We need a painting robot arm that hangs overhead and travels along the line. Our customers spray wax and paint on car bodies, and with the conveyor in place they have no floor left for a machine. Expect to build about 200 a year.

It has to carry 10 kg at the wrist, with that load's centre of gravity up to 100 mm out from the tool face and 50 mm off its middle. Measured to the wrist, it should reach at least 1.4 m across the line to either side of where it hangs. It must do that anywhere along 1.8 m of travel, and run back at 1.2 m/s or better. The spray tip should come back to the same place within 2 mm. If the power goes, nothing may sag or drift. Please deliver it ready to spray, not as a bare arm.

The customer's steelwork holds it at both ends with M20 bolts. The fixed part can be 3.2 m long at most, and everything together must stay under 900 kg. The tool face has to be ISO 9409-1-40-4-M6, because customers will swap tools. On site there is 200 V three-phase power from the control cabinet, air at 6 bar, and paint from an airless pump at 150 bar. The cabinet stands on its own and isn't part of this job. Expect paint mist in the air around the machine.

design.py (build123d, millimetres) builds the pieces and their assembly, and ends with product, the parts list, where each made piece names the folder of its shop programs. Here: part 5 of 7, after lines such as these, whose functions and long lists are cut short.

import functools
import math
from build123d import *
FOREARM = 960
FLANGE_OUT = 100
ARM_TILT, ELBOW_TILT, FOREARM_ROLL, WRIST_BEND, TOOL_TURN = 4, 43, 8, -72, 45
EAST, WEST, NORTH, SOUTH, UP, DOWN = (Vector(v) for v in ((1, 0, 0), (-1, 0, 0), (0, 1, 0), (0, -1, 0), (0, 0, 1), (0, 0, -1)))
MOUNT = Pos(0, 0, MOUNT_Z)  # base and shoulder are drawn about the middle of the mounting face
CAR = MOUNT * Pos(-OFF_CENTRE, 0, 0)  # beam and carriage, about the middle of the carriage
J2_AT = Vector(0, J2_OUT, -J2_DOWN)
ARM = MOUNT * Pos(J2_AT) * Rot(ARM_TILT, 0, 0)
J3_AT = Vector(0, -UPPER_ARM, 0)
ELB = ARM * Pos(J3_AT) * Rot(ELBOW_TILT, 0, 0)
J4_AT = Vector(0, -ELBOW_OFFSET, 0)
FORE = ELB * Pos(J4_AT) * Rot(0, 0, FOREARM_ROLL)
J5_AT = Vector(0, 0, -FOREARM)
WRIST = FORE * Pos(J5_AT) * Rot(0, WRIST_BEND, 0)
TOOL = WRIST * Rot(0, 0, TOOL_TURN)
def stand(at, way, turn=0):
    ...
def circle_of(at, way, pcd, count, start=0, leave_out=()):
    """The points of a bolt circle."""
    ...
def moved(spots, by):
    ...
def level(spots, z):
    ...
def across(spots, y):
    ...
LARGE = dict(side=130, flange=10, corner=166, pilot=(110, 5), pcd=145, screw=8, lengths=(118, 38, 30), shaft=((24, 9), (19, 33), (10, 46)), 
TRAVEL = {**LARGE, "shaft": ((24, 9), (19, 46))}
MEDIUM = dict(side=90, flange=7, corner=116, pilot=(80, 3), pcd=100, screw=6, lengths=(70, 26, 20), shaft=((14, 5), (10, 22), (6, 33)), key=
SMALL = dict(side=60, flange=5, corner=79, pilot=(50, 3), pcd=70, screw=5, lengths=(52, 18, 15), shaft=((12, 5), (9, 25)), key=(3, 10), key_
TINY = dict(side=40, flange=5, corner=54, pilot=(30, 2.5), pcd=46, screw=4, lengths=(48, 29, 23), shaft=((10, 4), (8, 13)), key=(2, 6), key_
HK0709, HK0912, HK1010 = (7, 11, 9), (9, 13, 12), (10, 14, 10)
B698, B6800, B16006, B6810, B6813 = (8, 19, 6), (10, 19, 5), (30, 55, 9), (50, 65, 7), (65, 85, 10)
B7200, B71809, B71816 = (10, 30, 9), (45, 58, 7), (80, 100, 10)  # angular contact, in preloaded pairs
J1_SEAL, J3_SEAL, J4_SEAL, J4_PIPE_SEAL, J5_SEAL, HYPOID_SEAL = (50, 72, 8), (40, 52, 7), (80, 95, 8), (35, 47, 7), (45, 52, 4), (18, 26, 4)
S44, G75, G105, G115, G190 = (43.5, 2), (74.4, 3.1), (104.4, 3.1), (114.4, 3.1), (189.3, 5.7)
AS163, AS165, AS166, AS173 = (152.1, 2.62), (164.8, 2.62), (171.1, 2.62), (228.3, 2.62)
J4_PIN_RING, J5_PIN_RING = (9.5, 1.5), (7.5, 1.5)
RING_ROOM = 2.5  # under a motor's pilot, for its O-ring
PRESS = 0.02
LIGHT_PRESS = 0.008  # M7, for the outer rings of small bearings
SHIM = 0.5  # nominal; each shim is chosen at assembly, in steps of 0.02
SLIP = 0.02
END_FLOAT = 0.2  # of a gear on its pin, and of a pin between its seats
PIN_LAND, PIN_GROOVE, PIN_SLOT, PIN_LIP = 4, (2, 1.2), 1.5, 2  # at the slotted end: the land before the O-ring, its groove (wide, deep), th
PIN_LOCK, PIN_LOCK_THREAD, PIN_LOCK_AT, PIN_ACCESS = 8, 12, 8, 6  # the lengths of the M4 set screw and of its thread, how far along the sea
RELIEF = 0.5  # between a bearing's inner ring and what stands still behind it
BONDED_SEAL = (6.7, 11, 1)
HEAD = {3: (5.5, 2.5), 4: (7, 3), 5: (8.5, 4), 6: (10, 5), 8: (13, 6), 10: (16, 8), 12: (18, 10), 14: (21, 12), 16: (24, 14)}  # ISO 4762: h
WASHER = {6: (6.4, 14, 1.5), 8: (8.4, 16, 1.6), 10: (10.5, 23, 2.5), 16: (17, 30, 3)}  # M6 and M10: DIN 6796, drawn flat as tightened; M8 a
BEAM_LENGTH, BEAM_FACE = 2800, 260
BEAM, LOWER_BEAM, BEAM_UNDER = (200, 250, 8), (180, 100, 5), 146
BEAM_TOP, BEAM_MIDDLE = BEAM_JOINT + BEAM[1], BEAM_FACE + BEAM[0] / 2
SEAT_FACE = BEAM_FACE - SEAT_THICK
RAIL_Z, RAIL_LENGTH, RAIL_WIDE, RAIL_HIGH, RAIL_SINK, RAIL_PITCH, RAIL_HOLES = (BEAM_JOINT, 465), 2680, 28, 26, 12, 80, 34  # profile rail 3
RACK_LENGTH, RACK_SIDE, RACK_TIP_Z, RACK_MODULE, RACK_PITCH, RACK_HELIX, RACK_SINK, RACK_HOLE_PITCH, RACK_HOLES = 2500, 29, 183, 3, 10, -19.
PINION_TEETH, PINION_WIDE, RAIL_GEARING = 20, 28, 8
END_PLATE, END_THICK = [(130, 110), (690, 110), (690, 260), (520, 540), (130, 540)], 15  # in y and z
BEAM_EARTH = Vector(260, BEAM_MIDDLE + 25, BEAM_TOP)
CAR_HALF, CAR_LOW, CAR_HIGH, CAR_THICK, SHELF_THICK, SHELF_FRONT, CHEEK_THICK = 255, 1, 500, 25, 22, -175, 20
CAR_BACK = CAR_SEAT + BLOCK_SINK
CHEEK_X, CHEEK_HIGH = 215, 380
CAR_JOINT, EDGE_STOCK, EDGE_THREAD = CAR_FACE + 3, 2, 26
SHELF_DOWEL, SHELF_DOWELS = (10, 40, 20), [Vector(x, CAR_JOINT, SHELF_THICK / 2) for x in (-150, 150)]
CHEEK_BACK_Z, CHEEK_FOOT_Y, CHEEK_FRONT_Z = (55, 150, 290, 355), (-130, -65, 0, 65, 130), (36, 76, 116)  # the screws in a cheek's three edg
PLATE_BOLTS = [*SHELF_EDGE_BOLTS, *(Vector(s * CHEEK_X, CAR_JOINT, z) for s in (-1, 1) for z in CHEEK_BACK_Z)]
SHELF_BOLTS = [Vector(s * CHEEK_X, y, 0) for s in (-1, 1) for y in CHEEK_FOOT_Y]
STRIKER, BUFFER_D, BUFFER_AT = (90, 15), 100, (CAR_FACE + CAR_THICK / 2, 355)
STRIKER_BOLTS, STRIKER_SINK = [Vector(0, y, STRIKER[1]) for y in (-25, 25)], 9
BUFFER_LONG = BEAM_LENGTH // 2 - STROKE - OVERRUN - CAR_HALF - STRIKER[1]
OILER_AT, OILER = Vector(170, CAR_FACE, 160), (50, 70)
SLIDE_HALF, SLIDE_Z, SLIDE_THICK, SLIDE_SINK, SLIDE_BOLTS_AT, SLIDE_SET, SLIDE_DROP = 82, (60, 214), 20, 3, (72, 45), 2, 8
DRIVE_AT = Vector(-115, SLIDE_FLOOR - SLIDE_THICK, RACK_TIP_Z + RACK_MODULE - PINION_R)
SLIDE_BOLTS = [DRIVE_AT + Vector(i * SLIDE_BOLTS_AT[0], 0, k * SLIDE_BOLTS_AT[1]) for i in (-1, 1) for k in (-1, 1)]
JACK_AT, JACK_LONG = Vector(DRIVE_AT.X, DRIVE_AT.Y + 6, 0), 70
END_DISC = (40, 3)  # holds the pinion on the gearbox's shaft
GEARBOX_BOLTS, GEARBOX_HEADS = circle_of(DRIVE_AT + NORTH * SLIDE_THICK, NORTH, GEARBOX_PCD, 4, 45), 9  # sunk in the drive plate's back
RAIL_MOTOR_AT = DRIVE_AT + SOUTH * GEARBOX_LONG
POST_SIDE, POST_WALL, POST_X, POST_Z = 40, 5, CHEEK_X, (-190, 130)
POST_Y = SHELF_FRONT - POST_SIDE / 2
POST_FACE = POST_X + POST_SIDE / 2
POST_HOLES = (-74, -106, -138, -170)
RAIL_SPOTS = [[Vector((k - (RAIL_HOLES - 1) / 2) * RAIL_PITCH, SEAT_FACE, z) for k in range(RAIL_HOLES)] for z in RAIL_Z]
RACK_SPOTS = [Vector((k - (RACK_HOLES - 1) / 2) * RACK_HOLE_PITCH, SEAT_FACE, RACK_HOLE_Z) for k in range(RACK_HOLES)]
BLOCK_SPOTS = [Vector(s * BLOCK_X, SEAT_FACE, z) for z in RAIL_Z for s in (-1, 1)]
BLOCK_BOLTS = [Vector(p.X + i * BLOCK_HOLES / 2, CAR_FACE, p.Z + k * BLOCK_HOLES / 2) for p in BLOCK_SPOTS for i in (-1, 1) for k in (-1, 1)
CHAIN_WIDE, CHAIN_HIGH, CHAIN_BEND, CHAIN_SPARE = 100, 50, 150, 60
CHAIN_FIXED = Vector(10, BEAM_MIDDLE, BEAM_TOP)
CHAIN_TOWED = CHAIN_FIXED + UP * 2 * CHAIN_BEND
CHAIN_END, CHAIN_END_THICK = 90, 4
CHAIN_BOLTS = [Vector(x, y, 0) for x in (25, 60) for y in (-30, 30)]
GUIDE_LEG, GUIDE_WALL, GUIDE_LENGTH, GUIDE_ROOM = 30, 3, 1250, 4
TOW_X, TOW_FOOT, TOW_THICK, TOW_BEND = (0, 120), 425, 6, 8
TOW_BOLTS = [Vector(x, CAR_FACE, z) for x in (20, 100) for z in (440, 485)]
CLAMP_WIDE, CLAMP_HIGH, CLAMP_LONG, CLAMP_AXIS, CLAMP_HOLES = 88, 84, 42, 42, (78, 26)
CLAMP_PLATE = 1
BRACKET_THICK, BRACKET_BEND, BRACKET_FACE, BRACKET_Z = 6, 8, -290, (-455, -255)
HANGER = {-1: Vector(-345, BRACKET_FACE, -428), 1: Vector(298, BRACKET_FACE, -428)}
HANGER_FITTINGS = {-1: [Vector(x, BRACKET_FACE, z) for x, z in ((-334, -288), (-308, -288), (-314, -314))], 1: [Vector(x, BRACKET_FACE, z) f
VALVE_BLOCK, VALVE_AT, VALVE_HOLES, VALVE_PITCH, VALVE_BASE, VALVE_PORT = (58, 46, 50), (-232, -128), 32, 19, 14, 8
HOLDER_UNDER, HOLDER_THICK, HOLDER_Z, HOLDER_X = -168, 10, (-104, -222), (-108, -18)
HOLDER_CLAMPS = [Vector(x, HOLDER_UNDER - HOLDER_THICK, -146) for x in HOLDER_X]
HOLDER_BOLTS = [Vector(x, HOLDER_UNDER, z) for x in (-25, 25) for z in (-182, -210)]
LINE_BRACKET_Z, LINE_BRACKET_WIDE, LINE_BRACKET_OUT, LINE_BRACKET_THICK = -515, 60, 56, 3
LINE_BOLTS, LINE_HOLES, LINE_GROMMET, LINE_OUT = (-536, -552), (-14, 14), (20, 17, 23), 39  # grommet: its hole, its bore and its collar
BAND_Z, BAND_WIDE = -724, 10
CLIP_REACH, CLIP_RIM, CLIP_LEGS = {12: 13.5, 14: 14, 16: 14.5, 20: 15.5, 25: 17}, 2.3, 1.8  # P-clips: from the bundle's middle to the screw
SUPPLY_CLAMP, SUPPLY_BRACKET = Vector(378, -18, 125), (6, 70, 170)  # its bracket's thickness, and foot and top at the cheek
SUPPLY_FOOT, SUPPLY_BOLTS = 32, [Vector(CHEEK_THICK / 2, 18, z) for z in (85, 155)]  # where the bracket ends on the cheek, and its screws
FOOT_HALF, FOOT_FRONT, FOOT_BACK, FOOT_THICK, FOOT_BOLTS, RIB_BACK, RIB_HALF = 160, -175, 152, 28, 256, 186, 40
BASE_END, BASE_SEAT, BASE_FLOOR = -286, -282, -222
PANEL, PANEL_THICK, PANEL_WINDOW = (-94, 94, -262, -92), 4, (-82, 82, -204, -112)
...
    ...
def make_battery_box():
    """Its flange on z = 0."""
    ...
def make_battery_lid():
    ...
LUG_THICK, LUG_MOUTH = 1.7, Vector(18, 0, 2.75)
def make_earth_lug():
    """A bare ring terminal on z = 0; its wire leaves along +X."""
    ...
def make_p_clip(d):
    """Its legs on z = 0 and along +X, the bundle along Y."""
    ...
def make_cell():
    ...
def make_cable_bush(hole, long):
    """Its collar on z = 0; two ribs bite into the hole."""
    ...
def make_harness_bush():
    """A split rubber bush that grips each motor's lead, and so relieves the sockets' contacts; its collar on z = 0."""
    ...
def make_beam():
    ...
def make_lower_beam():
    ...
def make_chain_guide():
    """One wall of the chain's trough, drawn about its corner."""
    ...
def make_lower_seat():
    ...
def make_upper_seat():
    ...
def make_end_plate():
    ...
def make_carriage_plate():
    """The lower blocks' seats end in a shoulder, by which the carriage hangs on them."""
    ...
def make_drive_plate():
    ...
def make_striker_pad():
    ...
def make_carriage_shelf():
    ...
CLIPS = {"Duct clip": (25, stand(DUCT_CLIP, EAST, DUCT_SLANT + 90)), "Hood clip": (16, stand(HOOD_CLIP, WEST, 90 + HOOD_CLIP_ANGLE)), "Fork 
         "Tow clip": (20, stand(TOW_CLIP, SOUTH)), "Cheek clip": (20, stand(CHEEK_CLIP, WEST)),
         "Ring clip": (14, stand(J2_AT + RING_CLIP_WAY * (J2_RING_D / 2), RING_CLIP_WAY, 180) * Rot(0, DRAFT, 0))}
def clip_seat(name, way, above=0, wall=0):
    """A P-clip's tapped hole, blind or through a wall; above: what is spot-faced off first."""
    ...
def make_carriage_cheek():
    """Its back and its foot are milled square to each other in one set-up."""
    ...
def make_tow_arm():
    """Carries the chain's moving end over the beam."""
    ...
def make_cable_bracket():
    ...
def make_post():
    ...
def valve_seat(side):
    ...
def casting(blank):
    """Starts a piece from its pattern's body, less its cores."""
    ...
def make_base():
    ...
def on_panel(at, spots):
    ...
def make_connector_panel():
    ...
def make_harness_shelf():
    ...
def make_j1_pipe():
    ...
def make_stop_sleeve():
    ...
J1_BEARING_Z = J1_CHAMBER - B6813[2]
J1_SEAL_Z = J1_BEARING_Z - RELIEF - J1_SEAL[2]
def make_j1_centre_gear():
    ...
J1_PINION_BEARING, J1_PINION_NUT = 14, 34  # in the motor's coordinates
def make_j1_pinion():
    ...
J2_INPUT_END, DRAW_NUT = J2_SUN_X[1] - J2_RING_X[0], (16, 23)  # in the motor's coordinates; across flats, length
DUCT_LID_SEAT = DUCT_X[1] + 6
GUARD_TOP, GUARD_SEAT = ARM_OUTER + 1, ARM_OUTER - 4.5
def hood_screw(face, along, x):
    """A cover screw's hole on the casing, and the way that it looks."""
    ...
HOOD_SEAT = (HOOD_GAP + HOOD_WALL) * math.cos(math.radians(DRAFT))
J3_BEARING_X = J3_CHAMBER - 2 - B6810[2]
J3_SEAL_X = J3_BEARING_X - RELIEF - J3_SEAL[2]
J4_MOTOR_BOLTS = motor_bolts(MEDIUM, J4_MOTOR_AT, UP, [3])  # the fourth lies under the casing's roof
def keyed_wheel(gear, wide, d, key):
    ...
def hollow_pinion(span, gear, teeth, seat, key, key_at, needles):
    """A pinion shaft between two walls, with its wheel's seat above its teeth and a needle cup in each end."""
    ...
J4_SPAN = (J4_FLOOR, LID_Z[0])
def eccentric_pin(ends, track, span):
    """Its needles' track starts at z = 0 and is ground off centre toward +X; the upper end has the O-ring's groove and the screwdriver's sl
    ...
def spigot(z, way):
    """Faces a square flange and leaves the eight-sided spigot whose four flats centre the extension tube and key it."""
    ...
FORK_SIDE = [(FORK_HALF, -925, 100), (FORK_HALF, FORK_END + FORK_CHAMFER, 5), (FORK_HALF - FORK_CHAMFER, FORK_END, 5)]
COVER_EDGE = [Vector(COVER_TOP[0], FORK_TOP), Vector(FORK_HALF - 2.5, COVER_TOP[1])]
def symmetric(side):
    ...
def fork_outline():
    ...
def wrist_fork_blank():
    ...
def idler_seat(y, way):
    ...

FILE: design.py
@piece
def make_wrist_fork():
    axis, deep = [(0, -FOREARM)], -GEAR_FACE - GEAR_FLOOR
    with BuildPart() as fork:
        casting(wrist_fork_blank())
        spigot(SPACER_Z[0], UP)
        bore([(0, 0, CARTRIDGE_Z[1])], UP, CARTRIDGE_D, CARTRIDGE_Z[1] - CARTRIDGE_Z[0] - CARTRIDGE_NOSE, above=STOCK, fit=True, deep=True)
        bore([(0, 0, CARTRIDGE_Z[0] + CARTRIDGE_NOSE)], UP, CARTRIDGE_D - 0.5, CARTRIDGE_NOSE + SHIM, deep=True)
        drill([(0, 0, CARTRIDGE_Z[0] - SHIM)], UP, 16, 12)
        tap([(-FORK_HALF, 0, z) for z in CARTRIDGE_SCREWS], WEST, 5, FORK_HALF - CARTRIDGE_D / 2, through=True)
        drill(level(STUD_SPOTS, SPACER_Z[0]), UP, CLEAR[6], SPACER_Z[0] - NUT_SEAT + 1)
        a, b = (p + Vector(0.3, 0.5) for p in COVER_EDGE)
        mill(at_y(GEAR_FACE) * symmetric([(a.X, a.Y, 11), (*tuple(b + (b - a))[:2], 11), (2 * b.X - a.X, FORK_END - 12, 11)]), SOUTH, GEAR_COVER + 2 * STOCK, wall=True)
        mill(at_y(CABLE_FACE) * outline(box_corners(-52, 52, FORK_END - 12, FORK_TOP + 30), 11), NORTH, STOCK + 2)
        for way in (SOUTH, NORTH):
            for s in (-1, 1):
                mill(at_y(way.Y * (STUD_AT - 7)) * outline(box_corners(s * (STUD_AT - 7), s * (STUD_AT + 22), BAND_Z + 7, NUT_SEAT), 2.2), way, 17, tool=4)
        for at, gear in ((axis[0], J5_FINAL), (J5_THIRD_AT, J5_WHEEL), (J5_IDLER_AT, J5_IDLER)):
            bore(across([at], GEAR_FACE), SOUTH, tip_d(gear) + 2, deep)
        bore(across([J5_SECOND_AT], GEAR_FACE), SOUTH, CROWN[0] + 2, J5_INNER_SEAT - GEAR_FACE)
        ball_seat(across([J5_SECOND_AT], J5_INNER_SEAT), SOUTH, B698)
        pin_seat(J5_PIN_AT + NORTH * deep, SOUTH, J5_PIN_ENDS[1], slotted=True)
        lock_thread(J5_LOCK_AT, WEST, FORK_HALF + J5_LOCK_AT.X)
        idler_seat(-GEAR_FLOOR, SOUTH)
        mill(at_y(FORK_FLOOR) * hull([(0, -FOREARM, COIL_POCKET / 2), (0, -850, 20)]), NORTH, CABLE_FACE - FORK_FLOOR)
        for way, floor in ((SOUTH, -GEAR_FLOOR), (NORTH, FORK_FLOOR)):
            bore(across(axis, floor), way, B71809[1] + SLIP, B71809[2], fit=True)
        bore(across(axis, B71809[2] - GEAR_FLOOR), SOUTH, J5_SEAL[1], J5_SEAL[2] + RELIEF, fit=True)
        bore(across(axis, -J5_SEAL_AT), SOUTH, J5_SEAL[0] + 2, J5_SEAL_AT - FORK_GAP + 1)
        bore(across(axis, FORK_FLOOR - B71809[2]), NORTH, B71809[1] - 4, 5)
        tap([J5_ACCESS_AT], NORTH, 8, FORK_FLOOR - FORK_GAP, through=True)
        tap(GEAR_COVER_BOLTS, SOUTH, 4, 9)
        ream(GEAR_COVER_DOWELS, SOUTH, GEAR_COVER_DOWEL[0], 7)
        tap(CABLE_COVER_BOLTS, NORTH, 4, 8)
        clip_seat("Fork clip", NORTH)
    return fork.part


J5_SHAFTS = [J5_SECOND_AT, J5_IDLER_AT, J5_THIRD_AT]


@piece
def make_gear_cover():
    with BuildPart() as cover:
        plate(symmetric([*((p.X, p.Y, 11) for p in COVER_EDGE), *FORK_SIDE]), GEAR_COVER, at_y(GEAR_FACE))
        ball_seat(across(J5_SHAFTS[:1], GEAR_FACE), NORTH, B698, -LIGHT_PRESS)
        pin_seat(J5_PIN_AT, NORTH, J5_PIN_ENDS[0])
        idler_seat(GEAR_FACE, NORTH)
        drill(GEAR_COVER_BOLTS, NORTH, CLEAR[4], GEAR_COVER + 0.5)
        ream(GEAR_COVER_DOWELS, NORTH, GEAR_COVER_DOWEL[0], 5)
        tap([spot for spot, _ in J5_GREASE], SOUTH, 6, GEAR_COVER, through=True)
    return cover.part


@piece
def make_cable_cover():
    with BuildPart() as cover:
        plate(pierced(fork_outline(), *[disc(CLEAR[4], at=(p.X, p.Z)) for p in CABLE_COVER_BOLTS]), CABLE_COVER, at_y(CABLE_FACE + CABLE_COVER))
    return cover.part


# ================================================================ wrist gears: Z runs from the forearm's axis toward the gear cover
J5_SPAN, CROWN_KEY_AT = (GEAR_FLOOR, -GEAR_FACE), CROWN_Y[1] - 3.3


@piece
def make_j5_eccentric():
    return eccentric_pin(J5_PIN_ENDS, HK0709[0], J5_SPAN)


@piece
def make_hypoid_cartridge():
    """Its two bearings stand back to back; the shaft guard is bonded into its end."""
    (z0, z1), (first, second), (_, seat, wide) = CARTRIDGE_Z, HYPOID_BEARINGS, B7200
    with BuildPart() as cartridge:
        turn([(CARTRIDGE_D - 1, CARTRIDGE_NOSE + 1), (CARTRIDGE_D - SLIP, z1 - z0 - CARTRIDGE_NOSE - 1)], [(seat - LIGHT_PRESS, first + wide - z0), (seat - 4, second - first - wide), (seat - LIGHT_PRESS, wide), (SHAFT_GUARD[0] + 0.05, z1 - second - wide)], z=z0)
    return cartridge.part


@piece
def make_hypoid_spacer():
    """Ground to length at assembly, so that the bearings have 150 N of preload when the nut is drawn up hard; the lip seal runs on it."""
    z0, z1 = HYPOID_SPACER
    with BuildPart() as spacer:
        turn([(HYPOID_SEAL[0], z1 - z0)], [(B7200[0] + 2 * SLIP, z1 - z0)], ground=(HYPOID_SEAL[0], B7200[0] + 2 * SLIP), z=z0)
    return spacer.part


@piece
def make_j5_second_shaft():
    """Its inner bearing is pressed on; the gear cover's bearing slides onto its outer end and is bonded."""
    low, end, seat, shoulder = J5_PLANES[1][0], journal(B698), CROWN_BORE + PRESS, CROWN_Y[1] + SHIM
    outer_end = (B698[0] - SLIP, B698[2])
    with BuildPart() as shaft:
        turn([end, (seat, shoulder + J5_INNER_SEAT), (14, low - shoulder), (tip_d(J5_PINION), -GEAR_FACE - low - 1), (10, 1), outer_end], ground=(end[0], seat, outer_end[0]), z=-J5_INNER_SEAT - end[1])
        key_seat(CROWN_BORE, CROWN_KEY, CROWN_KEY_AT)
        hob(J5_PINION, low, -GEAR_FACE - 1)
    return shaft.part


IDLER_Z = -GEAR_FACE - HK1010[2] - END_FLOAT / 2


@piece
def make_j5_idler():
    low, high = J5_PLANES[1]
    with BuildPart() as idler:
        turn([(18, low - IDLER_Z), (tip_d(J5_IDLER), high - low), (18, IDLER_Z + HK1010[2] - high)], [(HK1010[1] - PRESS, HK1010[2])], ground=(HK1010[1] - PRESS,), z=IDLER_Z)
        hob(J5_IDLER, low, high)
    return idler.part


@piece
def make_idler_pin():
    """It stands at fixed centres, pressed into the fork up to its collar; the cover holds its other end."""
    low, foot, tip = IDLER_Z - END_FLOAT / 2, IDLER_PIN + PRESS, IDLER_PIN - SLIP / 2
    with BuildPart() as pin:
        turn([(foot, IDLER_PIN), (13, low - GEAR_FLOOR), (HK1010[0], -GEAR_FACE - low), (tip, IDLER_PIN)], ground=(foot, HK1010[0], tip), z=GEAR_FLOOR - IDLER_PIN)
    return pin.part


J5_KEY_AT = J5_PLANES[1][0] + 4.5
KEY_RUN_OUT = 3  # the key's seat is open at the shaft's end, so that hardening leaves no brittle lip there


@piece
def make_j5_third_shaft():
    return hollow_pinion(J5_SPAN, J5_LAST, (J5_PLANES[0][0], J5_PLANES[1][0]), J5_WHEEL_BORE, (J5_KEY[0], J5_KEY[1] + KEY_RUN_OUT), J5_KEY_AT + KEY_RUN_OUT / 2, HK0709)


@piece
def make_j5_wheel():
    return keyed_wheel(J5_WHEEL, J5_PLANES[1][1] - J5_PLANES[1][0], J5_WHEEL_BORE, J5_KEY)


@piece
def make_j5_final_gear():
    (low, high), seat = J5_PLANES[0], journal(B71809)[0]
    with BuildPart() as gear:
        turn([(seat, GEAR_FLOOR - J5_HUB_END), (J5_HUB_SHOULDER, low - GEAR_FLOOR), (tip_d(J5_FINAL), high - low)], [(0, J5_HEADS - J5_HUB_END), (J5_WELL, high - J5_HEADS)], ground=(seat,), z=J5_HUB_END)
        drill(circle_of((0, 0, J5_HUB_END), DOWN, J5_PCD, 12, 15), DOWN, CLEAR[5], J5_HEADS - J5_HUB_END + 0.5)
        hob(J5_FINAL, low, high)
    return gear.part


@piece
def make_cable_trunnion():
    long, seat = TRUNNION_END - J5_HUB_END, journal(B71809)[0]
    with BuildPart() as trunnion:
        turn([(seat, long - TRUNNION_FLANGE), (J5_HUB_SHOULDER, TRUNNION_FLANGE)], [(TRUNNION_BORE, long)], ground=(seat,), z=J5_HUB_END)
        spots = circle_of((0, 0, TRUNNION_END), UP, J5_PCD, 4, 45)
        bore(spots, UP, HEAD[4][0] + 0.5, TRUNNION_SINK)
        drill(spots, UP, CLEAR[4], long + 0.5)
    return trunnion.part


@piece
def make_wrist_bush():
    """Lines the trunnion; the J6 lead leaves through the slot in its drum, is tied to that, and coils on its flange."""
    (flange, thick), top = SPOOL_FLANGE, CABLE_FACE - RELIEF
    drum = top - TRUNNION_END - thick
    with BuildPart() as bush:
        turn([(TRUNNION_BORE + 0.1, TRUNNION_END - J5_HUB_END), (flange, thick), (SPOOL_DRUM, drum)], [(SPOOL_BORE, top - J5_HUB_END)], z=J5_HUB_END)
        slot(Vector(0, 0, top), Vector(SPOOL_DRUM / 2, 0, top), UP, SPOOL_SLOT, drum)
    return bush.part


# ================================================================ hand
@functools.cache
def j6_housing_blank():
    front, half = HOUSING_FRONT - STOCK - 1, HOUSING_HALF + 0.5
    side = outline([(-half, front, 3), (half, front, 3), (half, -5, 40), (half - 4, HOUSING_BACK, 10), (4 - half, HOUSING_BACK, 10), (-half, -5, 40)])
    room = HOUSING_ROOM[0] / 2
    core = both_ways(at_y(0) * outline(box_corners(-room - 0.5, room + 0.5, front - 25, HOUSING_ROOM[1]), 4), NORTH, room, room, 4)
    return dict(body=both_ways(at_y(0) * side, NORTH, HOUSING_HALF, HOUSING_HALF, 2.5), cores=[core], prints=[core])


@piece
def make_j6_housing():
    half = HOUSING_ROOM[0] / 2
    with BuildPart() as housing:
        casting(j6_housing_blank())
        mill(at_z(HOUSING_FRONT) * outline(box_corners(-44, 44, -44, 44), 11), DOWN, STOCK + 2)
        tap(J6_CASE_BOLTS, DOWN, 5, 14)
        ream(J6_DOWELS, DOWN, J6_DOWEL[0], 6)
        for way in (SOUTH, NORTH):
            bore([way * HOUSING_HALF], way, B71809[0] + SLIP, HOUSING_HALF - J5_HUB_END, fit=True)
        tap(J5_HUB_BOLTS, SOUTH, 5, J5_HUB_END - half + 0.5, through=True)
        tap(TRUNNION_BOLTS, NORTH, 4, J5_HUB_END - half + 0.5, through=True)
        drill([NORTH * J5_HUB_END], NORTH, TRUNNION_BORE, J5_HUB_END - half + 0.5)
    return housing.part


@piece
def make_wrist_gasket():
    half = HOUSING_ROOM[0] / 2
    with BuildPart() as gasket:
        plate(pierced(disc(J6_CASE_D), outline(box_corners(-half, half, -half, half), 7), *[disc(CLEAR[5], at=(p.X, p.Y)) for p in J6_CASE_BOLTS], *[disc(CLEAR[3], at=(p.X, p.Y)) for p in J6_DOWELS]), GASKET, at_z(J6_MOTOR_AT.Z))
    return gasket.part


FLANGE_PIN = Vector(FLANGE_PCD / 2, 0, -FLANGE_OUT)


@piece
def make_tool_flange():
    thick = FLANGE_OUT + J6_OUT_END
    with BuildPart() as flange:
        turn([(FLANGE_D, thick), (J6_SPIGOT[0] - SLIP, J6_SPIGOT[1])], [(FLANGE_PILOT, FLANGE_WELL), (0, thick + J6_SPIGOT[1] - FLANGE_WELL)], z=-FLANGE_OUT)
        drill(level(J6_OUT_BOLTS, FLANGE_WELL - FLANGE_OUT), DOWN, CLEAR[4], thick - FLANGE_WELL + 0.5)
        tap(TOOL_BOLTS, DOWN, 6, thick, through=True)
        ream([FLANGE_PIN], DOWN, FLANGE_DOWEL, 7)
        ream([DRIVE_DOWEL_AT], UP, DRIVE_DOWEL[0], DRIVE_DOWEL[1] / 2, LEAD_IN)
    return flange.part


@piece
def make_tool_adapter():
    boss, long = ADAPTER_BOSS
    with BuildPart() as adapter:
        turn([(boss, long), (ADAPTER_D, ADAPTER_THICK), (FLANGE_PILOT - SLIP, 3)], [(LANCE_D + SLIP, long), (0, ADAPTER_THICK + 3)], z=-FLANGE_OUT - ADAPTER_THICK - long)
        drill(TOOL_BOLTS, UP, CLEAR[6], ADAPTER_THICK + 0.5)
        ream([FLANGE_PIN], UP, TOOL_DOWEL[0], ADAPTER_THICK + 0.5)
        tap([ADAPTER_SET], EAST, 6, (boss - LANCE_D) / 2 + 1, through=True)
    return adapter.part


@piece
def make_lance():
    with BuildPart() as lance:
        add(rod((0, 0, LANCE_Z[0]), UP, LANCE_D, LANCE_Z[1] - LANCE_Z[0]))
        for p in (ADAPTER_SET, HEAD_SET):
            slot(*(Vector(LANCE_D / 2, 0, p.Z + z) for z in (-3, 3)), EAST, 10, LANCE_FLAT)
    return lance.part


@piece
def make_nozzle_head():
    with BuildPart() as head:
        add(block(*HEAD_X, -HEAD_HALF, HEAD_HALF, *HEAD_Z))
        ream([(0, 0, HEAD_Z[1])], UP, LANCE_D + SLIP, HEAD_Z[1] - LANCE_Z[0])
        tap([HEAD_SET], EAST, 6, HEAD_X[1] - LANCE_D / 2 + 1, through=True)
        tap(NOZZLES, WEST, 10, 9)
        for port in NOZZLES:
            ring_groove(port, WEST, GUN_RING)
        drill(NOZZLES, WEST, 4, HEAD_FITTINGS[0].X - HEAD_X[0] + 2)
        tap(HEAD_FITTINGS, SOUTH, 6, 7)
        drill(HEAD_FITTINGS, SOUTH, 4, HEAD_HALF)
    return head.part


# ================================================================ places of the drives
ORIGIN = Vector(0, 0, 0)
RAIL_DRIVE = CAR * stand(DRIVE_AT, NORTH)
RAIL_MOTOR = CAR * stand(RAIL_MOTOR_AT, NORTH)
J1_MOTOR, J1_ROTOR = (MOUNT * stand(J1_MOTOR_AT, UP, turned) for turned in (90 + J1_MOTOR_TURN, 0))
J1_INPUT = MOUNT * Rot(0, 0, meshed(tuple(J1_MOTOR_AT), 0, J1_PINION[1], (0, 0), J1_WHEEL[1]))
J2_MOTOR = MOUNT * stand(J2_MOTOR_AT, EAST, 180)
J3_AXIS = ELB * stand(ORIGIN, EAST)
J3_MOTOR = ELB * stand(J3_MOTOR_AT, EAST, 90)
J3_INPUT = J3_AXIS * Rot(0, 0, meshed((J3_MOTOR_AT.Y, J3_MOTOR_AT.Z), 90, J3_PINION[1], (0, 0), J3_WHEEL[1]))
J4_THIRD_TURN = meshed(tuple(J4_AT), FOREARM_ROLL, J4_FINAL[1], tuple(J4_THIRD_AT), J4_LAST[1])
J4_SECOND_TURN = meshed(tuple(J4_THIRD_AT), J4_THIRD_TURN, J4_WHEEL[1], tuple(J4_SECOND_AT), J4_PINION[1])
J4_THIRD, J4_SECOND = ELB * stand(J4_THIRD_AT, UP, J4_THIRD_TURN), ELB * stand(J4_SECOND_AT, UP, J4_SECOND_TURN)
J4_MOTOR = ELB * stand(J4_MOTOR_AT, DOWN, 180)
J4_ROTOR = ELB * stand(J4_MOTOR_AT, DOWN, -meshed(tuple(J4_SECOND_AT), J4_SECOND_TURN, J4_WHEEL[1], tuple(J4_MOTOR_AT), J4_PINION[1]))
J5_MOTOR, J5_ROTOR = (FORE * stand(J5_MOTOR_AT, DOWN, turned) for turned in (-90, 0))
COUPLING = [FORE * stand((0, 0, COUPLING_TOP), DOWN), FORE * stand((0, 0, DRIVE_TUBE_Z[1] - COUPLING_HUB), UP)]
J5_THIRD_TURN = meshed((0, -FOREARM), -WRIST_BEND, J5_FINAL[1], J5_THIRD_AT, J5_LAST[1])
J5_IDLER_TURN = meshed(J5_THIRD_AT, J5_THIRD_TURN, J5_WHEEL[1], J5_IDLER_AT, J5_IDLER[1])
J5_SECOND_TURN = meshed(J5_IDLER_AT, J5_IDLER_TURN, J5_IDLER[1], J5_SECOND_AT, J5_PINION[1])
J5_SECOND, J5_MIDDLE, J5_THIRD = (FORE * stand(p, SOUTH, turned) for p, turned in zip(across(J5_SHAFTS, 0), (J5_SECOND_TURN, J5_IDLER_TURN, J5_THIRD_TURN)))
GEAR_SIDE, CABLE_SIDE = WRIST * stand(ORIGIN, SOUTH), WRIST * stand(ORIGIN, NORTH)
J4_PIN, J5_PIN = ELB * Plane(J4_PIN_AT, J4_THROW, DOWN).location, FORE * Plane(J5_PIN_AT, J5_THROW, NORTH).location
J6_MOTOR = WRIST * stand(J6_MOTOR_AT, DOWN, -90)
# Each motor's plug: the motor's sizes and the plug's place
PLUGS = {axis: (sizes, place * stand(motor_socket(sizes), EAST, turned)) for axis, sizes, place, turned in (
    ("rail", TRAVEL, RAIL_MOTOR, 0), ("J1", LARGE, J1_MOTOR, -90), ("J2", LARGE, J2_MOTOR, 90), ("J3", MEDIUM, J3_MOTOR, 90), ("J4", MEDIUM, J4_MOTOR, -90), ("J5", SMALL, J5_MOTOR, -90))}
INLINE = FORE * Pos(0, FORK_FLOOR + CLIP_RIM + INLINE_D / 2, INLINE_Z[1])
CLAMPS = [CAR * Pos(HANGER[side]) * Rot(0, 180, 0) for side in (-1, 1)] + [ELB * Pos(p) for p in HOLDER_CLAMPS] + [CAR * Pos(SUPPLY_CLAMP)]
VALVES = [CAR * valve_seat(side) for side in (-1, 1)]
GREASE = [(body, *(frame * stand(*port) for port in ports)) for body, frame, ports in (
    ("shoulder", MOUNT, J1_GREASE), ("shoulder", MOUNT, J2_GREASE), ("elbow", ELB, J3_GREASE), ("elbow", ELB, J4_GREASE), ("forearm", FORE, J5_GREASE))]
BATTERY = MOUNT * stand(BATTERY_AT, SOUTH)
UNIONS = [CAR * stand(p, SOUTH) for side in (-1, 1) for p in HANGER_FITTINGS[side]]

P_CLIPS = {name: (body, CLIPS[name][0], frame * CLIPS[name][1]) for name, body, frame in (
    ("Duct clip", "shoulder", MOUNT), ("Ring clip", "shoulder", MOUNT), ("Hood clip", "elbow", ELB), ("Fork clip", "forearm", FORE), ("Tow clip", "carriage", CAR), ("Cheek clip", "carriage", CAR * Pos(-CHEEK_X, 0, 0)))}
LUGS = [CAR * stand(BEAM_EARTH, UP, 180), MOUNT * stand(BASE_EARTH + SOUTH * PANEL_THICK, SOUTH)]
HOOD_PADS = [ELB * stand(*hood_screw(*screw)) for screw in HOOD_SCREWS]
CHAIN_ENDS = [CAR * Pos(p) for p in (CHAIN_FIXED, CHAIN_TOWED)]
GUNS = [TOOL * stand(p, WEST, 90) for p in NOZZLES]
STOPS = [MOUNT * stand(at - way * STOP_IN, way) for at, way in ((Vector(0, STOP_R, BASE_END), DOWN), (Vector(0, -STOP_R, J1_FACE), UP))]
STRIKERS = [CAR * stand((s * CAR_HALF, *BUFFER_AT), EAST * s) for s in (-1, 1)]
BUMPERS = [MOUNT * stand(BUMPER_AT, DOWN), MOUNT * stand(BACK_BUMPER_AT, NORTH)]


def up(place, z):
    return place * Pos(0, 0, z)


def seats(frame, spots, way, lift=0):
    return [frame * stand(Vector(p) + way * lift, way) for p in spots]


def dowel(size, at, way):
    d, length, out = size
    return stand(at - way * (length - out), way) * make_dowel(d, length)


def diamond_pin(size, centre, at, way):
    """Its lands lie across the line to the centre that it clocks about."""
    _, length, out = size
    return Plane(at - way * (length - out), way.cross(at - centre), way).location * make_diamond_pin(*size)


def motor_seats(place, motor):
    return seats(place, motor_bolts(motor, ORIGIN, DOWN), DOWN, motor["flange"])


def clip_screw(name):
    _, d, place = P_CLIPS[name]
    return [place * Pos(CLIP_REACH[d], 0, CLIP_LEGS)]


def cup_places(shaft, span, size):
    """The places of the two needle cups in a hollow pinion, each against its shoulder."""
    return [up(shaft, span[0] + 1.5 * END_FLOAT), up(shaft, span[1] - 1.5 * END_FLOAT - size[2])]


def on_pin(pin, span):
    """The place of an eccentric pin's O-ring."""
    return up(pin, span[1] - span[0] + PIN_LAND + PIN_GROOVE[0] / 2)


def in_groove(frame, at, way, ring):
    return frame * stand(Vector(at) - way * (0.4 * ring[1]), way)


# Each kind of screw: its body, its size, and the seats of its heads. All but those of earth, battery lid and grease ports are set in medium thread-locker, which also seals them
SCREWS = {
    "Rail screw": ("frame", "ISO4762 M8x25", seats(CAR, RAIL_SPOTS[0] + RAIL_SPOTS[1], SOUTH, RAIL_HIGH - RAIL_SINK)),
    "Rack screw": ("frame", "ISO4762 M8x30", seats(CAR, RACK_SPOTS, SOUTH, RACK_SIDE - RACK_SINK)),
    "Block screw": ("carriage", "ISO4762 M8x30", seats(CAR, BLOCK_BOLTS, SOUTH, WASHER[8][2])),
    "Plate screw": ("carriage", "ISO4762 M10x45", seats(CAR, PLATE_BOLTS, NORTH, CAR_BACK - CAR_JOINT)),
    "Shelf screw": ("carriage", "ISO4762 M10x45", seats(CAR, SHELF_BOLTS, DOWN)),
    "Post screw": ("carriage", "ISO4762 M8x20", seats(CAR, [(s * POST_X, SHELF_FRONT, z) for s in (-1, 1) for z in CHEEK_FRONT_Z], SOUTH, POST_WALL)),
    "Striker screw": ("carriage", "ISO4762 M8x20", [s for pad in STRIKERS for s in seats(pad, STRIKER_BOLTS, UP, -STRIKER_SINK)]),
    "Cable bracket screw": ("carriage", "ISO4762 M8x20", seats(CAR, moved(SUPPLY_BOLTS, EAST * CHEEK_X), EAST, SUPPLY_BRACKET[0])),
    "Gearbox screw": ("carriage", "ISO4762 M8x25", seats(CAR, GEARBOX_BOLTS, NORTH, -GEARBOX_HEADS)),
    "Slide screw": ("carriage", "ISO4762 M8x35", seats(CAR, SLIDE_BOLTS, SOUTH, WASHER[8][2])),
    "Jack screw": ("carriage", "ISO4017 M8x70", seats(CAR, [JACK_AT], DOWN, JACK_LONG - SLIDE_Z[0])),
    "Tow screw": ("carriage", "ISO4762 M8x20", seats(CAR, TOW_BOLTS, SOUTH, TOW_THICK)),
    "Fixed end screw": ("frame", "ISO4762 M6x12", seats(CHAIN_ENDS[0], CHAIN_BOLTS, UP, CHAIN_END_THICK)),
    "Towed end screw": ("carriage", "ISO4762 M6x10", seats(CHAIN_ENDS[1], CHAIN_BOLTS, UP, CHAIN_END_THICK)),
    "Supply clamp screw": ("carriage", "ISO4762 M5x90", seats(CLAMPS[4], clamp_bolts(ORIGIN), SOUTH, CLAMP_HIGH)),
    "End disc screw": ("rail pinion", "ISO7380 M8x16", [up(RAIL_DRIVE, PINION_Z + PINION_WIDE + END_DISC[1])]),
    "Beam earth screw": ("frame", "ISO4762 M6x12", [up(LUGS[0], LUG_THICK)]),
    "Base earth screw": ("carriage", "ISO4762 M6x12", [up(LUGS[1], LUG_THICK)]),
    "Rail motor screw": ("carriage", "ISO4762 M8x20", motor_seats(RAIL_MOTOR, TRAVEL)),
    "Bracket screw": ("carriage", "ISO4762 M5x12", [s for side in (-1, 1) for s in seats(CAR, [(side * POST_FACE, POST_Y, z) for z in POST_HOLES], EAST * side, BRACKET_THICK)]),
    "Valve screw": ("carriage", "ISO4762 M5x20", [s for valve in VALVES for s in seats(valve, VALVE_BOLTS, UP, VALVE_BASE)]),
    "Hanger clamp screw": ("carriage", "ISO4762 M5x90", [s for clamp, more in zip(CLAMPS, (CLAMP_PLATE, 0)) for s in seats(clamp, clamp_bolts(ORIGIN), SOUTH, CLAMP_HIGH + more)]),
    "Base screw": ("carriage", "ISO4762 M16x55", seats(MOUNT, BASE_BOLTS, DOWN, FOOT_THICK + WASHER[16][2])),
    "Panel screw": ("carriage", "ISO4762 M5x10", seats(MOUNT, PANEL_BOLTS, SOUTH, PANEL_THICK)),
    "Socket screw": ("carriage", "ISO4762 M4x8", seats(MOUNT, [p for at in SOCKETS for p in on_panel(at, SOCKET_BOLTS)], SOUTH, 4)),
    "Battery screw": ("carriage", "ISO4762 M4x8", seats(BATTERY, BATTERY_BOLTS, UP, 3.5)),
    "Battery lid screw": ("carriage", "ISO7380 M4x10", seats(BATTERY, BATTERY_LID_BOLTS, UP, BATTERY_LID)),
    "J1 carrier screw": ("carriage", "ISO4762 M14x85", seats(MOUNT, J1_CARRIER_BOLTS, UP, BASE_FLOOR - BASE_SEAT)),
    "Base stop screw": ("carriage", "ISO4762 M8x90", [up(STOPS[0], STOP_IN + STOP_OUT)]),
    "Shoulder stop screw": ("shoulder", "ISO4762 M8x90", [up(STOPS[1], STOP_IN + STOP_OUT)]),
    "Buffer screw": ("shoulder", "ISO4762 M5x20", [s for buffer in BUMPERS for s in seats(buffer, BUMPER_BOLTS, UP, BUMPER_FLOOR)]),
    "J1 case screw": ("shoulder", "ISO4762 M10x45", seats(MOUNT, J1_CASE_BOLTS, UP, J1_FLANGE)),
    "J1 gear screw": ("J1 input", "ISO4762 M5x20", seats(J1_INPUT, circle_of((0, 0, J1_TEETH[0]), DOWN, J1_SUN_PCD, 6), DOWN, -5.5)),
    "J1 motor screw": ("shoulder", "ISO4762 M8x20", motor_seats(J1_MOTOR, LARGE)),
    "J2 case screw": ("shoulder", "ISO4762 M10x35", seats(MOUNT, J2_CASE_BOLTS, EAST, J2_FLANGE)),
    "J2 motor screw": ("shoulder", "ISO4762 M8x20", motor_seats(J2_MOTOR, LARGE)),
    "Draw screw": ("J2 rotor", "ISO4762 M6x45", [up(J2_MOTOR, J2_INPUT_END)]),
    "Duct screw": ("shoulder", "ISO4762 M8x25", seats(MOUNT, DUCT_BOLTS, EAST, DUCT_FLOOR - DUCT_X[0])),
    "Duct lid screw": ("shoulder", "ISO4762 M4x16", seats(MOUNT, DUCT_LID_BOLTS, EAST, DUCT_LID_SEAT - DUCT_X[1])),
    "J2 carrier screw": ("arm", "ISO4762 M12x55", seats(ARM, J2_CARRIER_BOLTS, EAST, HUB_FLOOR + HUB_PLATE[1] - J2_CARRIER_X[1])),
    "Guard screw": ("arm", "ISO4762 M5x30", seats(ARM, GUARD_BOLTS, EAST, GUARD_SEAT - HUB_X[1])),
    "Mark screw": ("arm", "ISO4762 M6x30", seats(ARM, [MARK_AT], DOWN, MARK_BLOCK[2] - 7)),
    "J3 carrier screw": ("arm", "ISO4762 M8x60", seats(ARM, moved(J3_CARRIER_BOLTS, J3_AT), EAST, BOSS_FLOOR + BOSS_PLATE[1] - J3_CARRIER_X[1])),
    "Cap screw": ("arm", "ISO7380 M4x8", seats(ARM, CAP_BOLTS, EAST, CAP_THICK)),
    "J3 case screw": ("elbow", "ISO4762 M6x65", seats(ELB, J3_CASE_BOLTS, EAST, J3_CASE_X[1] - J3_CASE_X[0] + BONDED_SEAL[2])),
    "J3 gear screw": ("J3 input", "ISO4762 M4x16", seats(J3_INPUT, circle_of((0, 0, J3_TEETH[0]), DOWN, J3_SUN_PCD, 6), DOWN, -4.5)),
    "J3 motor screw": ("elbow", "ISO4762 M6x14", seats(ELB, motor_bolts(MEDIUM, J3_MOTOR_AT, WEST, [0]), WEST, MEDIUM["flange"])),
    "J4 motor screw": ("elbow", "ISO4762 M6x14", seats(ELB, J4_MOTOR_BOLTS, UP, MEDIUM["flange"])),
    "Housing screw": ("elbow", "ISO4762 M8x40", seats(ELB, level(J4_BOLTS, LID_Z[0]), DOWN, J4_FLANGE)),
    "Lid screw": ("elbow", "ISO4762 M8x25", seats(ELB, level(LID_BOLTS, LID_Z[0]), DOWN)),
    "Gear case screw": ("elbow", "ISO4762 M5x16", seats(ELB, GEARBOX_SCREWS, UP, -GEARBOX_SINK)),
    "Hood screw": ("elbow", "ISO7380 M4x12", [up(place, HOOD_SEAT) for place in HOOD_PADS]),
    "Blanking screw": ("elbow", "ISO7380 M5x8", seats(ELB, CHEEK_HOLES, EAST)),
    "Holder screw": ("elbow", "ISO7380 M6x16", seats(ELB, HOLDER_BOLTS, SOUTH, HOLDER_THICK - 4)),
    "Holder clamp screw": ("elbow", "ISO4762 M5x90", [s for clamp in CLAMPS[2:4] for s in seats(clamp, clamp_bolts(ORIGIN), SOUTH, CLAMP_HIGH)]),
    "Root screw": ("forearm", "ISO4762 M8x95", seats(FORE, level(ROOT_BOLTS, J4_HEADS), UP)),
    "J5 motor screw": ("forearm", "ISO4762 M5x12", motor_seats(J5_MOTOR, SMALL)),
    "Support screw": ("forearm", "ISO4762 M5x14", seats(FORE, SUPPORT_BOLTS, NORTH, SUPPORT_THICK - 4)),
    "Coupling screw": ("J5 rotor", "ISO4026 M4x6", [hub * stand((x + 6, 0, COUPLING_SET.Z), EAST) for hub, x in zip(COUPLING, (SMALL["shaft"][1][0] / 2 + 0.4 * SMALL["key"][0], DRIVE_TUBE[0] / 2 - DRIVE_FLAT))]),
    "Cartridge screw": ("forearm", "ISO4026 M5x12", seats(FORE, [((SLIP - CARTRIDGE_D) / 2, 0, z) for z in CARTRIDGE_SCREWS], WEST, 12)),
    "J4 lock screw": ("elbow", f"ISO4026 M4x{PIN_LOCK}", seats(ELB, [J4_LOCK_AT], NORTH, PIN_LOCK)),
    "J5 lock screw": ("forearm", f"ISO4026 M4x{PIN_LOCK}", seats(FORE, [J5_LOCK_AT], WEST, PIN_LOCK)),
    "Access plug": ("forearm", "ISO4026 M8x10", seats(FORE, [J5_ACCESS_AT], NORTH)),
    "Hatch screw": ("forearm", "ISO7380 M4x10", seats(FORE, HATCH_BOLTS, NORTH, HATCH_THICK)),
    "Tie rod": ("forearm", "ROD M6x235", seats(FORE, level(STUD_SPOTS, SPACER_Z[1] + STUD_IN), DOWN, STUD_LONG)),
    "Line bracket screw": ("forearm", "ISO4762 M4x8", seats(FORE, [(-SPACER_SIDE / 2, 0, z) for z in LINE_BOLTS], WEST, LINE_BRACKET_THICK)),
    "Gear cover screw": ("forearm", "ISO7380 M4x16", seats(FORE, GEAR_COVER_BOLTS, SOUTH, GEAR_COVER)),
    "Cable cover screw": ("forearm", "ISO7380 M4x10", seats(FORE, CABLE_COVER_BOLTS, NORTH, CABLE_COVER)),
    "Hub screw": ("wrist", "ISO4762 M5x30", seats(WRIST, J5_HUB_BOLTS, SOUTH, J5_HEADS - J5_HUB_END)),
    "Trunnion screw": ("wrist", "ISO4762 M4x20", seats(WRIST, TRUNNION_BOLTS, NORTH, TRUNNION_END - TRUNNION_SINK - J5_HUB_END)),
    "J6 motor screw": ("wrist", "ISO4762 M4x12", motor_seats(J6_MOTOR, TINY)),
    "J6 case screw": ("wrist", "ISO4762 M5x30", seats(WRIST, level(J6_CASE_BOLTS, J6_CASE_END + J6_SINK), DOWN)),
    "Wave generator screw": ("J6 rotor", "ISO4762 M3x8", [up(J6_MOTOR, TINY["shaft"][1][1] + 1)]),
    "Flange screw": ("flange", "ISO7380 M4x10", seats(TOOL, level(J6_OUT_BOLTS, FLANGE_WELL - FLANGE_OUT), DOWN)),
    "Tool screw": ("flange", "ISO4762 M6x16", seats(TOOL, TOOL_BOLTS, DOWN, ADAPTER_THICK)),
    **{f"{name} grease plug": (ports[0][0], "ISO7380 M6x8", [up(outlet, BONDED_SEAL[2]) for _, _, outlet in ports]) for name, ports in (("Shoulder", GREASE[:2]), ("Elbow", GREASE[2:4]), ("Wrist", GREASE[4:]))},
    **{f"{name} screw": (body, "ISO4762 M5x8", clip_screw(name)) for name, (body, _, _) in P_CLIPS.items()},
    "Set screw": ("flange", "ISO4026 M6x6", seats(TOOL, [(LANCE_D / 2 - LANCE_FLAT, 0, p.Z) for p in (ADAPTER_SET, HEAD_SET)], EAST, 6)),
}
# Each kind of ball bearing: its name as sold, size, grams, and for each copy its place, its housing and its shaft
BEARINGS = {
    "J1 gear bearing": ("deep groove ball bearing 6813, 65 x 85 x 10", B6813, 130, [(up(MOUNT, J1_BEARING_Z), "Shoulder", "J1 centre gear")]),
    "J1 pinion bearing": ("deep groove ball bearing 16006, 30 x 55 x 9", B16006, 85, [(up(J1_ROTOR, J1_PINION_BEARING), "Shoulder", "J1 pinion")]),
    "J3 gear bearing": ("deep groove ball bearing 6810, 50 x 65 x 7", B6810, 52, [(up(J3_AXIS, J3_BEARING_X), "Elbow casing", "J3 centre gear")]),
    "J4 main bearing": ("angular contact ball bearing 71816, sealed, 80 x 100 x 10", B71816, 150, [(up(FORE, z), "J4 housing", "J4 output shaft") for z in (J4_SHOULDER - B71816[2], J4_NOSE)]),
    "J4 shaft bearing": ("BEARING 6800", B6800, 6, [(up(J4_SECOND, z), housing, "J4 second shaft") for z, housing in ((J4_FLOOR - B6800[2], "J4 housing"), (LID_Z[0], "Gearbox lid"))]),
    "Hypoid bearing": ("angular contact ball bearing 7200 B, sealed, 10 x 30 x 9", B7200, 30, [(up(FORE, z), "Hypoid cartridge", "Hypoid pinion") for z in HYPOID_BEARINGS]),
    "J5 shaft bearing": ("BEARING 698", B698, 7, [(up(J5_SECOND, z), housing, "J5 second shaft") for z, housing in ((-J5_INNER_SEAT - B698[2], "Wrist fork"), (-GEAR_FACE, "Gear cover"))]),
    "J5 main bearing": ("angular contact ball bearing 71809, sealed, 45 x 58 x 7", B71809, 40, [(up(side, floor - B71809[2]), "Wrist fork", hub) for side, floor, hub in ((GEAR_SIDE, GEAR_FLOOR, "J5 final gear"), (CABLE_SIDE, FORK_FLOOR, "Cable trunnion"))]),
}
# These rings slide into place and are held by medium-strength retaining compound. The other ring of each is pressed on the bench, so that no force goes through the balls
BONDED = ("J1 gear bearing outer ring-1", "J3 gear bearing outer ring-1", "J4 shaft bearing outer ring-1", "J4 shaft bearing outer ring-2",
          "J5 shaft bearing outer ring-1", "J5 shaft bearing inner ring-2", "J5 main bearing outer ring-1", "J5 main bearing outer ring-2")
# Each shim: its body, outside and bore, and its place. The first two preload the main bearings of J4 and J5, the others set the hypoid pair's mesh
SHIMS = {
    "J4 shim": ("forearm", (J4_SHOULDER_D - 2, B71816[0] + 0.1), up(FORE, J4_NOSE - SHIM)),
    "J5 shim": ("wrist", (J5_HUB_SHOULDER, B71809[0] + 0.1), up(CABLE_SIDE, FORK_FLOOR)),
    "Pinion shim": ("forearm", (CARTRIDGE_D - 1, 25), up(FORE, CARTRIDGE_Z[0] - SHIM)),
    "Crown shim": ("J5 second", (16, CROWN_BORE + 0.1), up(J5_SECOND, CROWN_Y[1])),
}

# Each O-ring and lip seal: its body, size and place
O_RINGS = {
    "J1 base ring": ("carriage", AS165, in_groove(MOUNT, (0, 0, BASE_SEAT), DOWN, AS165)),
    "J1 case ring": ("shoulder", AS173, in_groove(MOUNT, (0, 0, J1_FACE), UP, AS173)),
    "J1 motor ring": ("shoulder", G105, up(J1_MOTOR, LARGE["pilot"][1] + RING_ROOM / 2)),
    "J2 case ring": ("shoulder", G190, MOUNT * stand(J2_AT + EAST * (J2_SEAT_X - J2_RING_STEP[1] / 2), EAST)),
    "J2 motor ring": ("shoulder", G115, in_groove(MOUNT, J2_MOTOR_AT, WEST, G115)),
    "J2 arm ring": ("arm", AS166, in_groove(ARM, (J2_CARRIER_X[1], 0, 0), WEST, AS166)),
    "J3 pipe ring": ("arm", S44, in_groove(ARM, J3_AT + EAST * J3_CARRIER_X[1], WEST, S44)),
    "J3 case ring": ("elbow", AS163, in_groove(ELB, (J3_CASE_X[0], 0, 0), EAST, AS163)),
    "J3 motor ring": ("elbow", G75, up(J3_MOTOR, MEDIUM["pilot"][1] + RING_ROOM / 2)),
    "J4 motor ring": ("elbow", G75, up(J4_MOTOR, MEDIUM["pilot"][1] + RING_ROOM / 2)),
    "J4 pin ring": ("elbow", J4_PIN_RING, on_pin(J4_PIN, J4_SPAN)),
    "J5 pin ring": ("forearm", J5_PIN_RING, on_pin(J5_PIN, J5_SPAN)),
}
LIP_SEALS = {
    "J1 pipe seal": ("shoulder", J1_SEAL, up(MOUNT, J1_SEAL_Z)),
    "J3 pipe seal": ("elbow", J3_SEAL, up(J3_AXIS, J3_SEAL_X)),
    "J4 shaft seal": ("elbow", J4_SEAL, up(FORE, J4_NOSE + B71816[2] + 2)),
    "J4 pipe seal": ("elbow", J4_PIPE_SEAL, FORE * stand((0, 0, LID_Z[1]), DOWN)),
    "J5 hub seal": ("forearm", J5_SEAL, FORE * stand(J5_AT + SOUTH * J5_SEAL_AT, SOUTH)),
    "Hypoid seal": ("forearm", HYPOID_SEAL, FORE * stand((0, 0, (sum(HYPOID_SPACER) + HYPOID_SEAL[2]) / 2), DOWN)),
}


def screws(name):
    standard, size = SCREWS[name][1].split(" M")
    return [seat * make_screw(standard, *map(int, size.split("x"))) for seat in SCREWS[name][2]]


def rings(name, make):
    return [place * make(BEARINGS[name][1]) for place, _, _ in BEARINGS[name][3]]


def clip(name):
    _, d, place = P_CLIPS[name]
    return place * make_p_clip(d)


def shim(name):
    return SHIMS[name][2] * make_shim(*SHIMS[name][1])


def plugs(*axes):
    return [PLUGS[axis][1] * make_motor_plug(PLUGS[axis][0]) for axis in axes]


def seal(name):
    _, size, place = (O_RINGS | LIP_SEALS)[name]
    return place * (make_o_ring if name in O_RINGS else make_shaft_seal)(size)


if __name__ == "__main__":
    assembly = Compound(children=[
        CAR * make_beam(),  # Beam-1
        *[CAR * Pos(0, k * LOWER_BEAM[0], 0) * make_lower_beam() for k in (0, 1)],  # Lower beam
        *[CAR * stand((-GUIDE_LENGTH / 2, BEAM_MIDDLE + s * (CHAIN_WIDE / 2 + GUIDE_ROOM), BEAM_TOP), UP, 90 - 90 * s) * make_chain_guide() for s in (-1, 1)],  # Chain guide
        *[place * make_chain_end() for place in CHAIN_ENDS],  # Chain end
        CAR * make_lower_seat(),  # Lower seat-1
        CAR * make_upper_seat(),  # Upper seat-1
        *[CAR * Pos(x, 0, 0) * make_end_plate() for x in (-BEAM_LENGTH / 2 - END_THICK, BEAM_LENGTH / 2)],  # End plate
        *[CAR * stand((s * BEAM_LENGTH / 2, *BUFFER_AT), WEST * s) * make_buffer(BUFFER_D, BUFFER_LONG, 12, END_THICK) for s in (-1, 1)],  # Rail buffer
        *[CAR * Pos(0, SEAT_FACE, z) * make_rail() for z in RAIL_Z],  # Rail
        CAR * make_rack(),  # Rack-1
        *[CAR * Pos(p) * Rot(0, 180 * (p.X < 0), 0) * make_rail_block() for p in BLOCK_SPOTS],  # Rail block
        *[seat * make_washer(8) for seat in seats(CAR, BLOCK_BOLTS, SOUTH)],  # Block washer
        CAR * make_carriage_plate(),  # Carriage plate-1
        CAR * make_carriage_shelf(),  # Carriage shelf-1
        *[CAR * Pos(s * CHEEK_X, 0, 0) * make_carriage_cheek() for s in (-1, 1)],  # Carriage cheek
        *[CAR * Pos(s * POST_X, POST_Y, 0) * make_post() for s in (-1, 1)],  # Post
        *[place * make_striker_pad() for place in STRIKERS],  # Striker pad
        CAR * dowel(SHELF_DOWEL, SHELF_DOWELS[0], NORTH),  # Shelf dowel-1
        CAR * diamond_pin(SHELF_DOWEL, *SHELF_DOWELS, NORTH),  # Shelf diamond pin-1
        CAR * make_cable_bracket(),  # Cable bracket-1
        CAR * make_tow_arm(),  # Tow arm-1
        CAR * stand(OILER_AT, SOUTH) * make_rack_oiler(),  # Rack oiler-1
        CAR * Pos(OILER_AT + NORTH * CAR_THICK) * make_rack_brush(),  # Rack brush-1
        CAR * make_drive_plate(),  # Drive plate-1
        *[seat * make_washer(8) for seat in seats(CAR, SLIDE_BOLTS, SOUTH)],  # Slide washer
        CAR * stand(JACK_AT, DOWN) * make_nut(8),  # Jack nut-1
        RAIL_DRIVE * make_rail_gearbox(),  # Rail gearbox-1
        RAIL_DRIVE * make_rail_gearbox_input(),  # Rail gearbox input-1
        RAIL_DRIVE * make_rail_gearbox_output(),  # Rail gearbox output-1
        RAIL_DRIVE * make_rail_pinion(),  # Rail pinion-1
        up(RAIL_DRIVE, PINION_Z + PINION_WIDE) * make_end_disc(),  # End disc-1
        RAIL_MOTOR * make_motor_stator(TRAVEL),  # Rail motor stator-1
        *[place * make_motor_stator(LARGE) for place in (J1_MOTOR, J2_MOTOR)],  # Large motor stator
        RAIL_MOTOR * make_motor_brake(TRAVEL),  # Rail motor brake-1
        *[place * make_motor_brake(LARGE) for place in (J1_MOTOR, J2_MOTOR)],  # Large motor brake
        RAIL_MOTOR * make_motor_encoder(TRAVEL),  # Rail motor encoder-1
        *[place * make_motor_encoder(LARGE) for place in (J1_MOTOR, J2_MOTOR)],  # Large motor encoder
        RAIL_MOTOR * make_motor_rotor(TRAVEL),  # Rail motor rotor-1
        *[place * make_motor_rotor(LARGE) for place in (J1_ROTOR, J2_MOTOR)],  # Large motor rotor
        *plugs("rail"),  # Rail motor plug
        *plugs("J1", "J2"),  # Large motor plug
        *plugs("J3", "J4"),  # Medium motor plug
        *plugs("J5"),  # J5 motor plug
        INLINE * make_inline_plug(),  # J6 motor plug-1
        INLINE * make_inline_socket(),  # J6 lead socket-1
        MOUNT * make_base(),  # Base-1
        *[seat * make_washer(16) for seat in seats(MOUNT, BASE_BOLTS, DOWN, FOOT_THICK)],  # Base washer
        MOUNT * dowel(BASE_DOWEL, BASE_DOWELS[0], DOWN),  # Base dowel-1
        MOUNT * diamond_pin(BASE_DOWEL, *BASE_DOWELS, DOWN),  # Base diamond pin-1
        MOUNT * stand(HARNESS_GRIP, UP, -90) * make_harness_bush(),  # Base bush-1
        MOUNT * make_harness_shelf(),  # Harness shelf-1
        up(MOUNT, BASE_SEAT) * make_cable_bush(J1_PIPE[1], 20),  # Pipe bush-1
        MOUNT * make_connector_panel(),  # Connector panel-1
        *[seat * make_socket() for seat in seats(MOUNT, SOCKETS, SOUTH)],  # Socket
        BATTERY * make_battery_box(),  # Battery box-1
        BATTERY * make_battery_lid(),  # Battery lid-1
        *[BATTERY * Pos(p) * make_cell() for p in CELL_SPOTS],  # Cell
        *[place * make_earth_lug() for place in LUGS],  # Earth lug
        *[place * make_stop_sleeve() for place in STOPS],  # Stop sleeve
        MOUNT * make_j1_reducer_carrier(),  # J1 reducer carrier-1
        MOUNT * make_j1_reducer_case(),  # J1 reducer case-1
        J1_INPUT * make_j1_reducer_sun(),  # J1 reducer sun-1
        J1_INPUT * make_j1_centre_gear(),  # J1 centre gear-1
        MOUNT * make_j1_pipe(),  # J1 pipe-1
        J1_ROTOR * make_j1_pinion(),  # J1 pinion-1
        up(J1_ROTOR, J1_PINION_BEARING - 1.5) * make_circlip(),  # Circlip-1
        up(J1_ROTOR, J1_PINION_NUT) * make_washer(10),  # J1 pinion washer-1
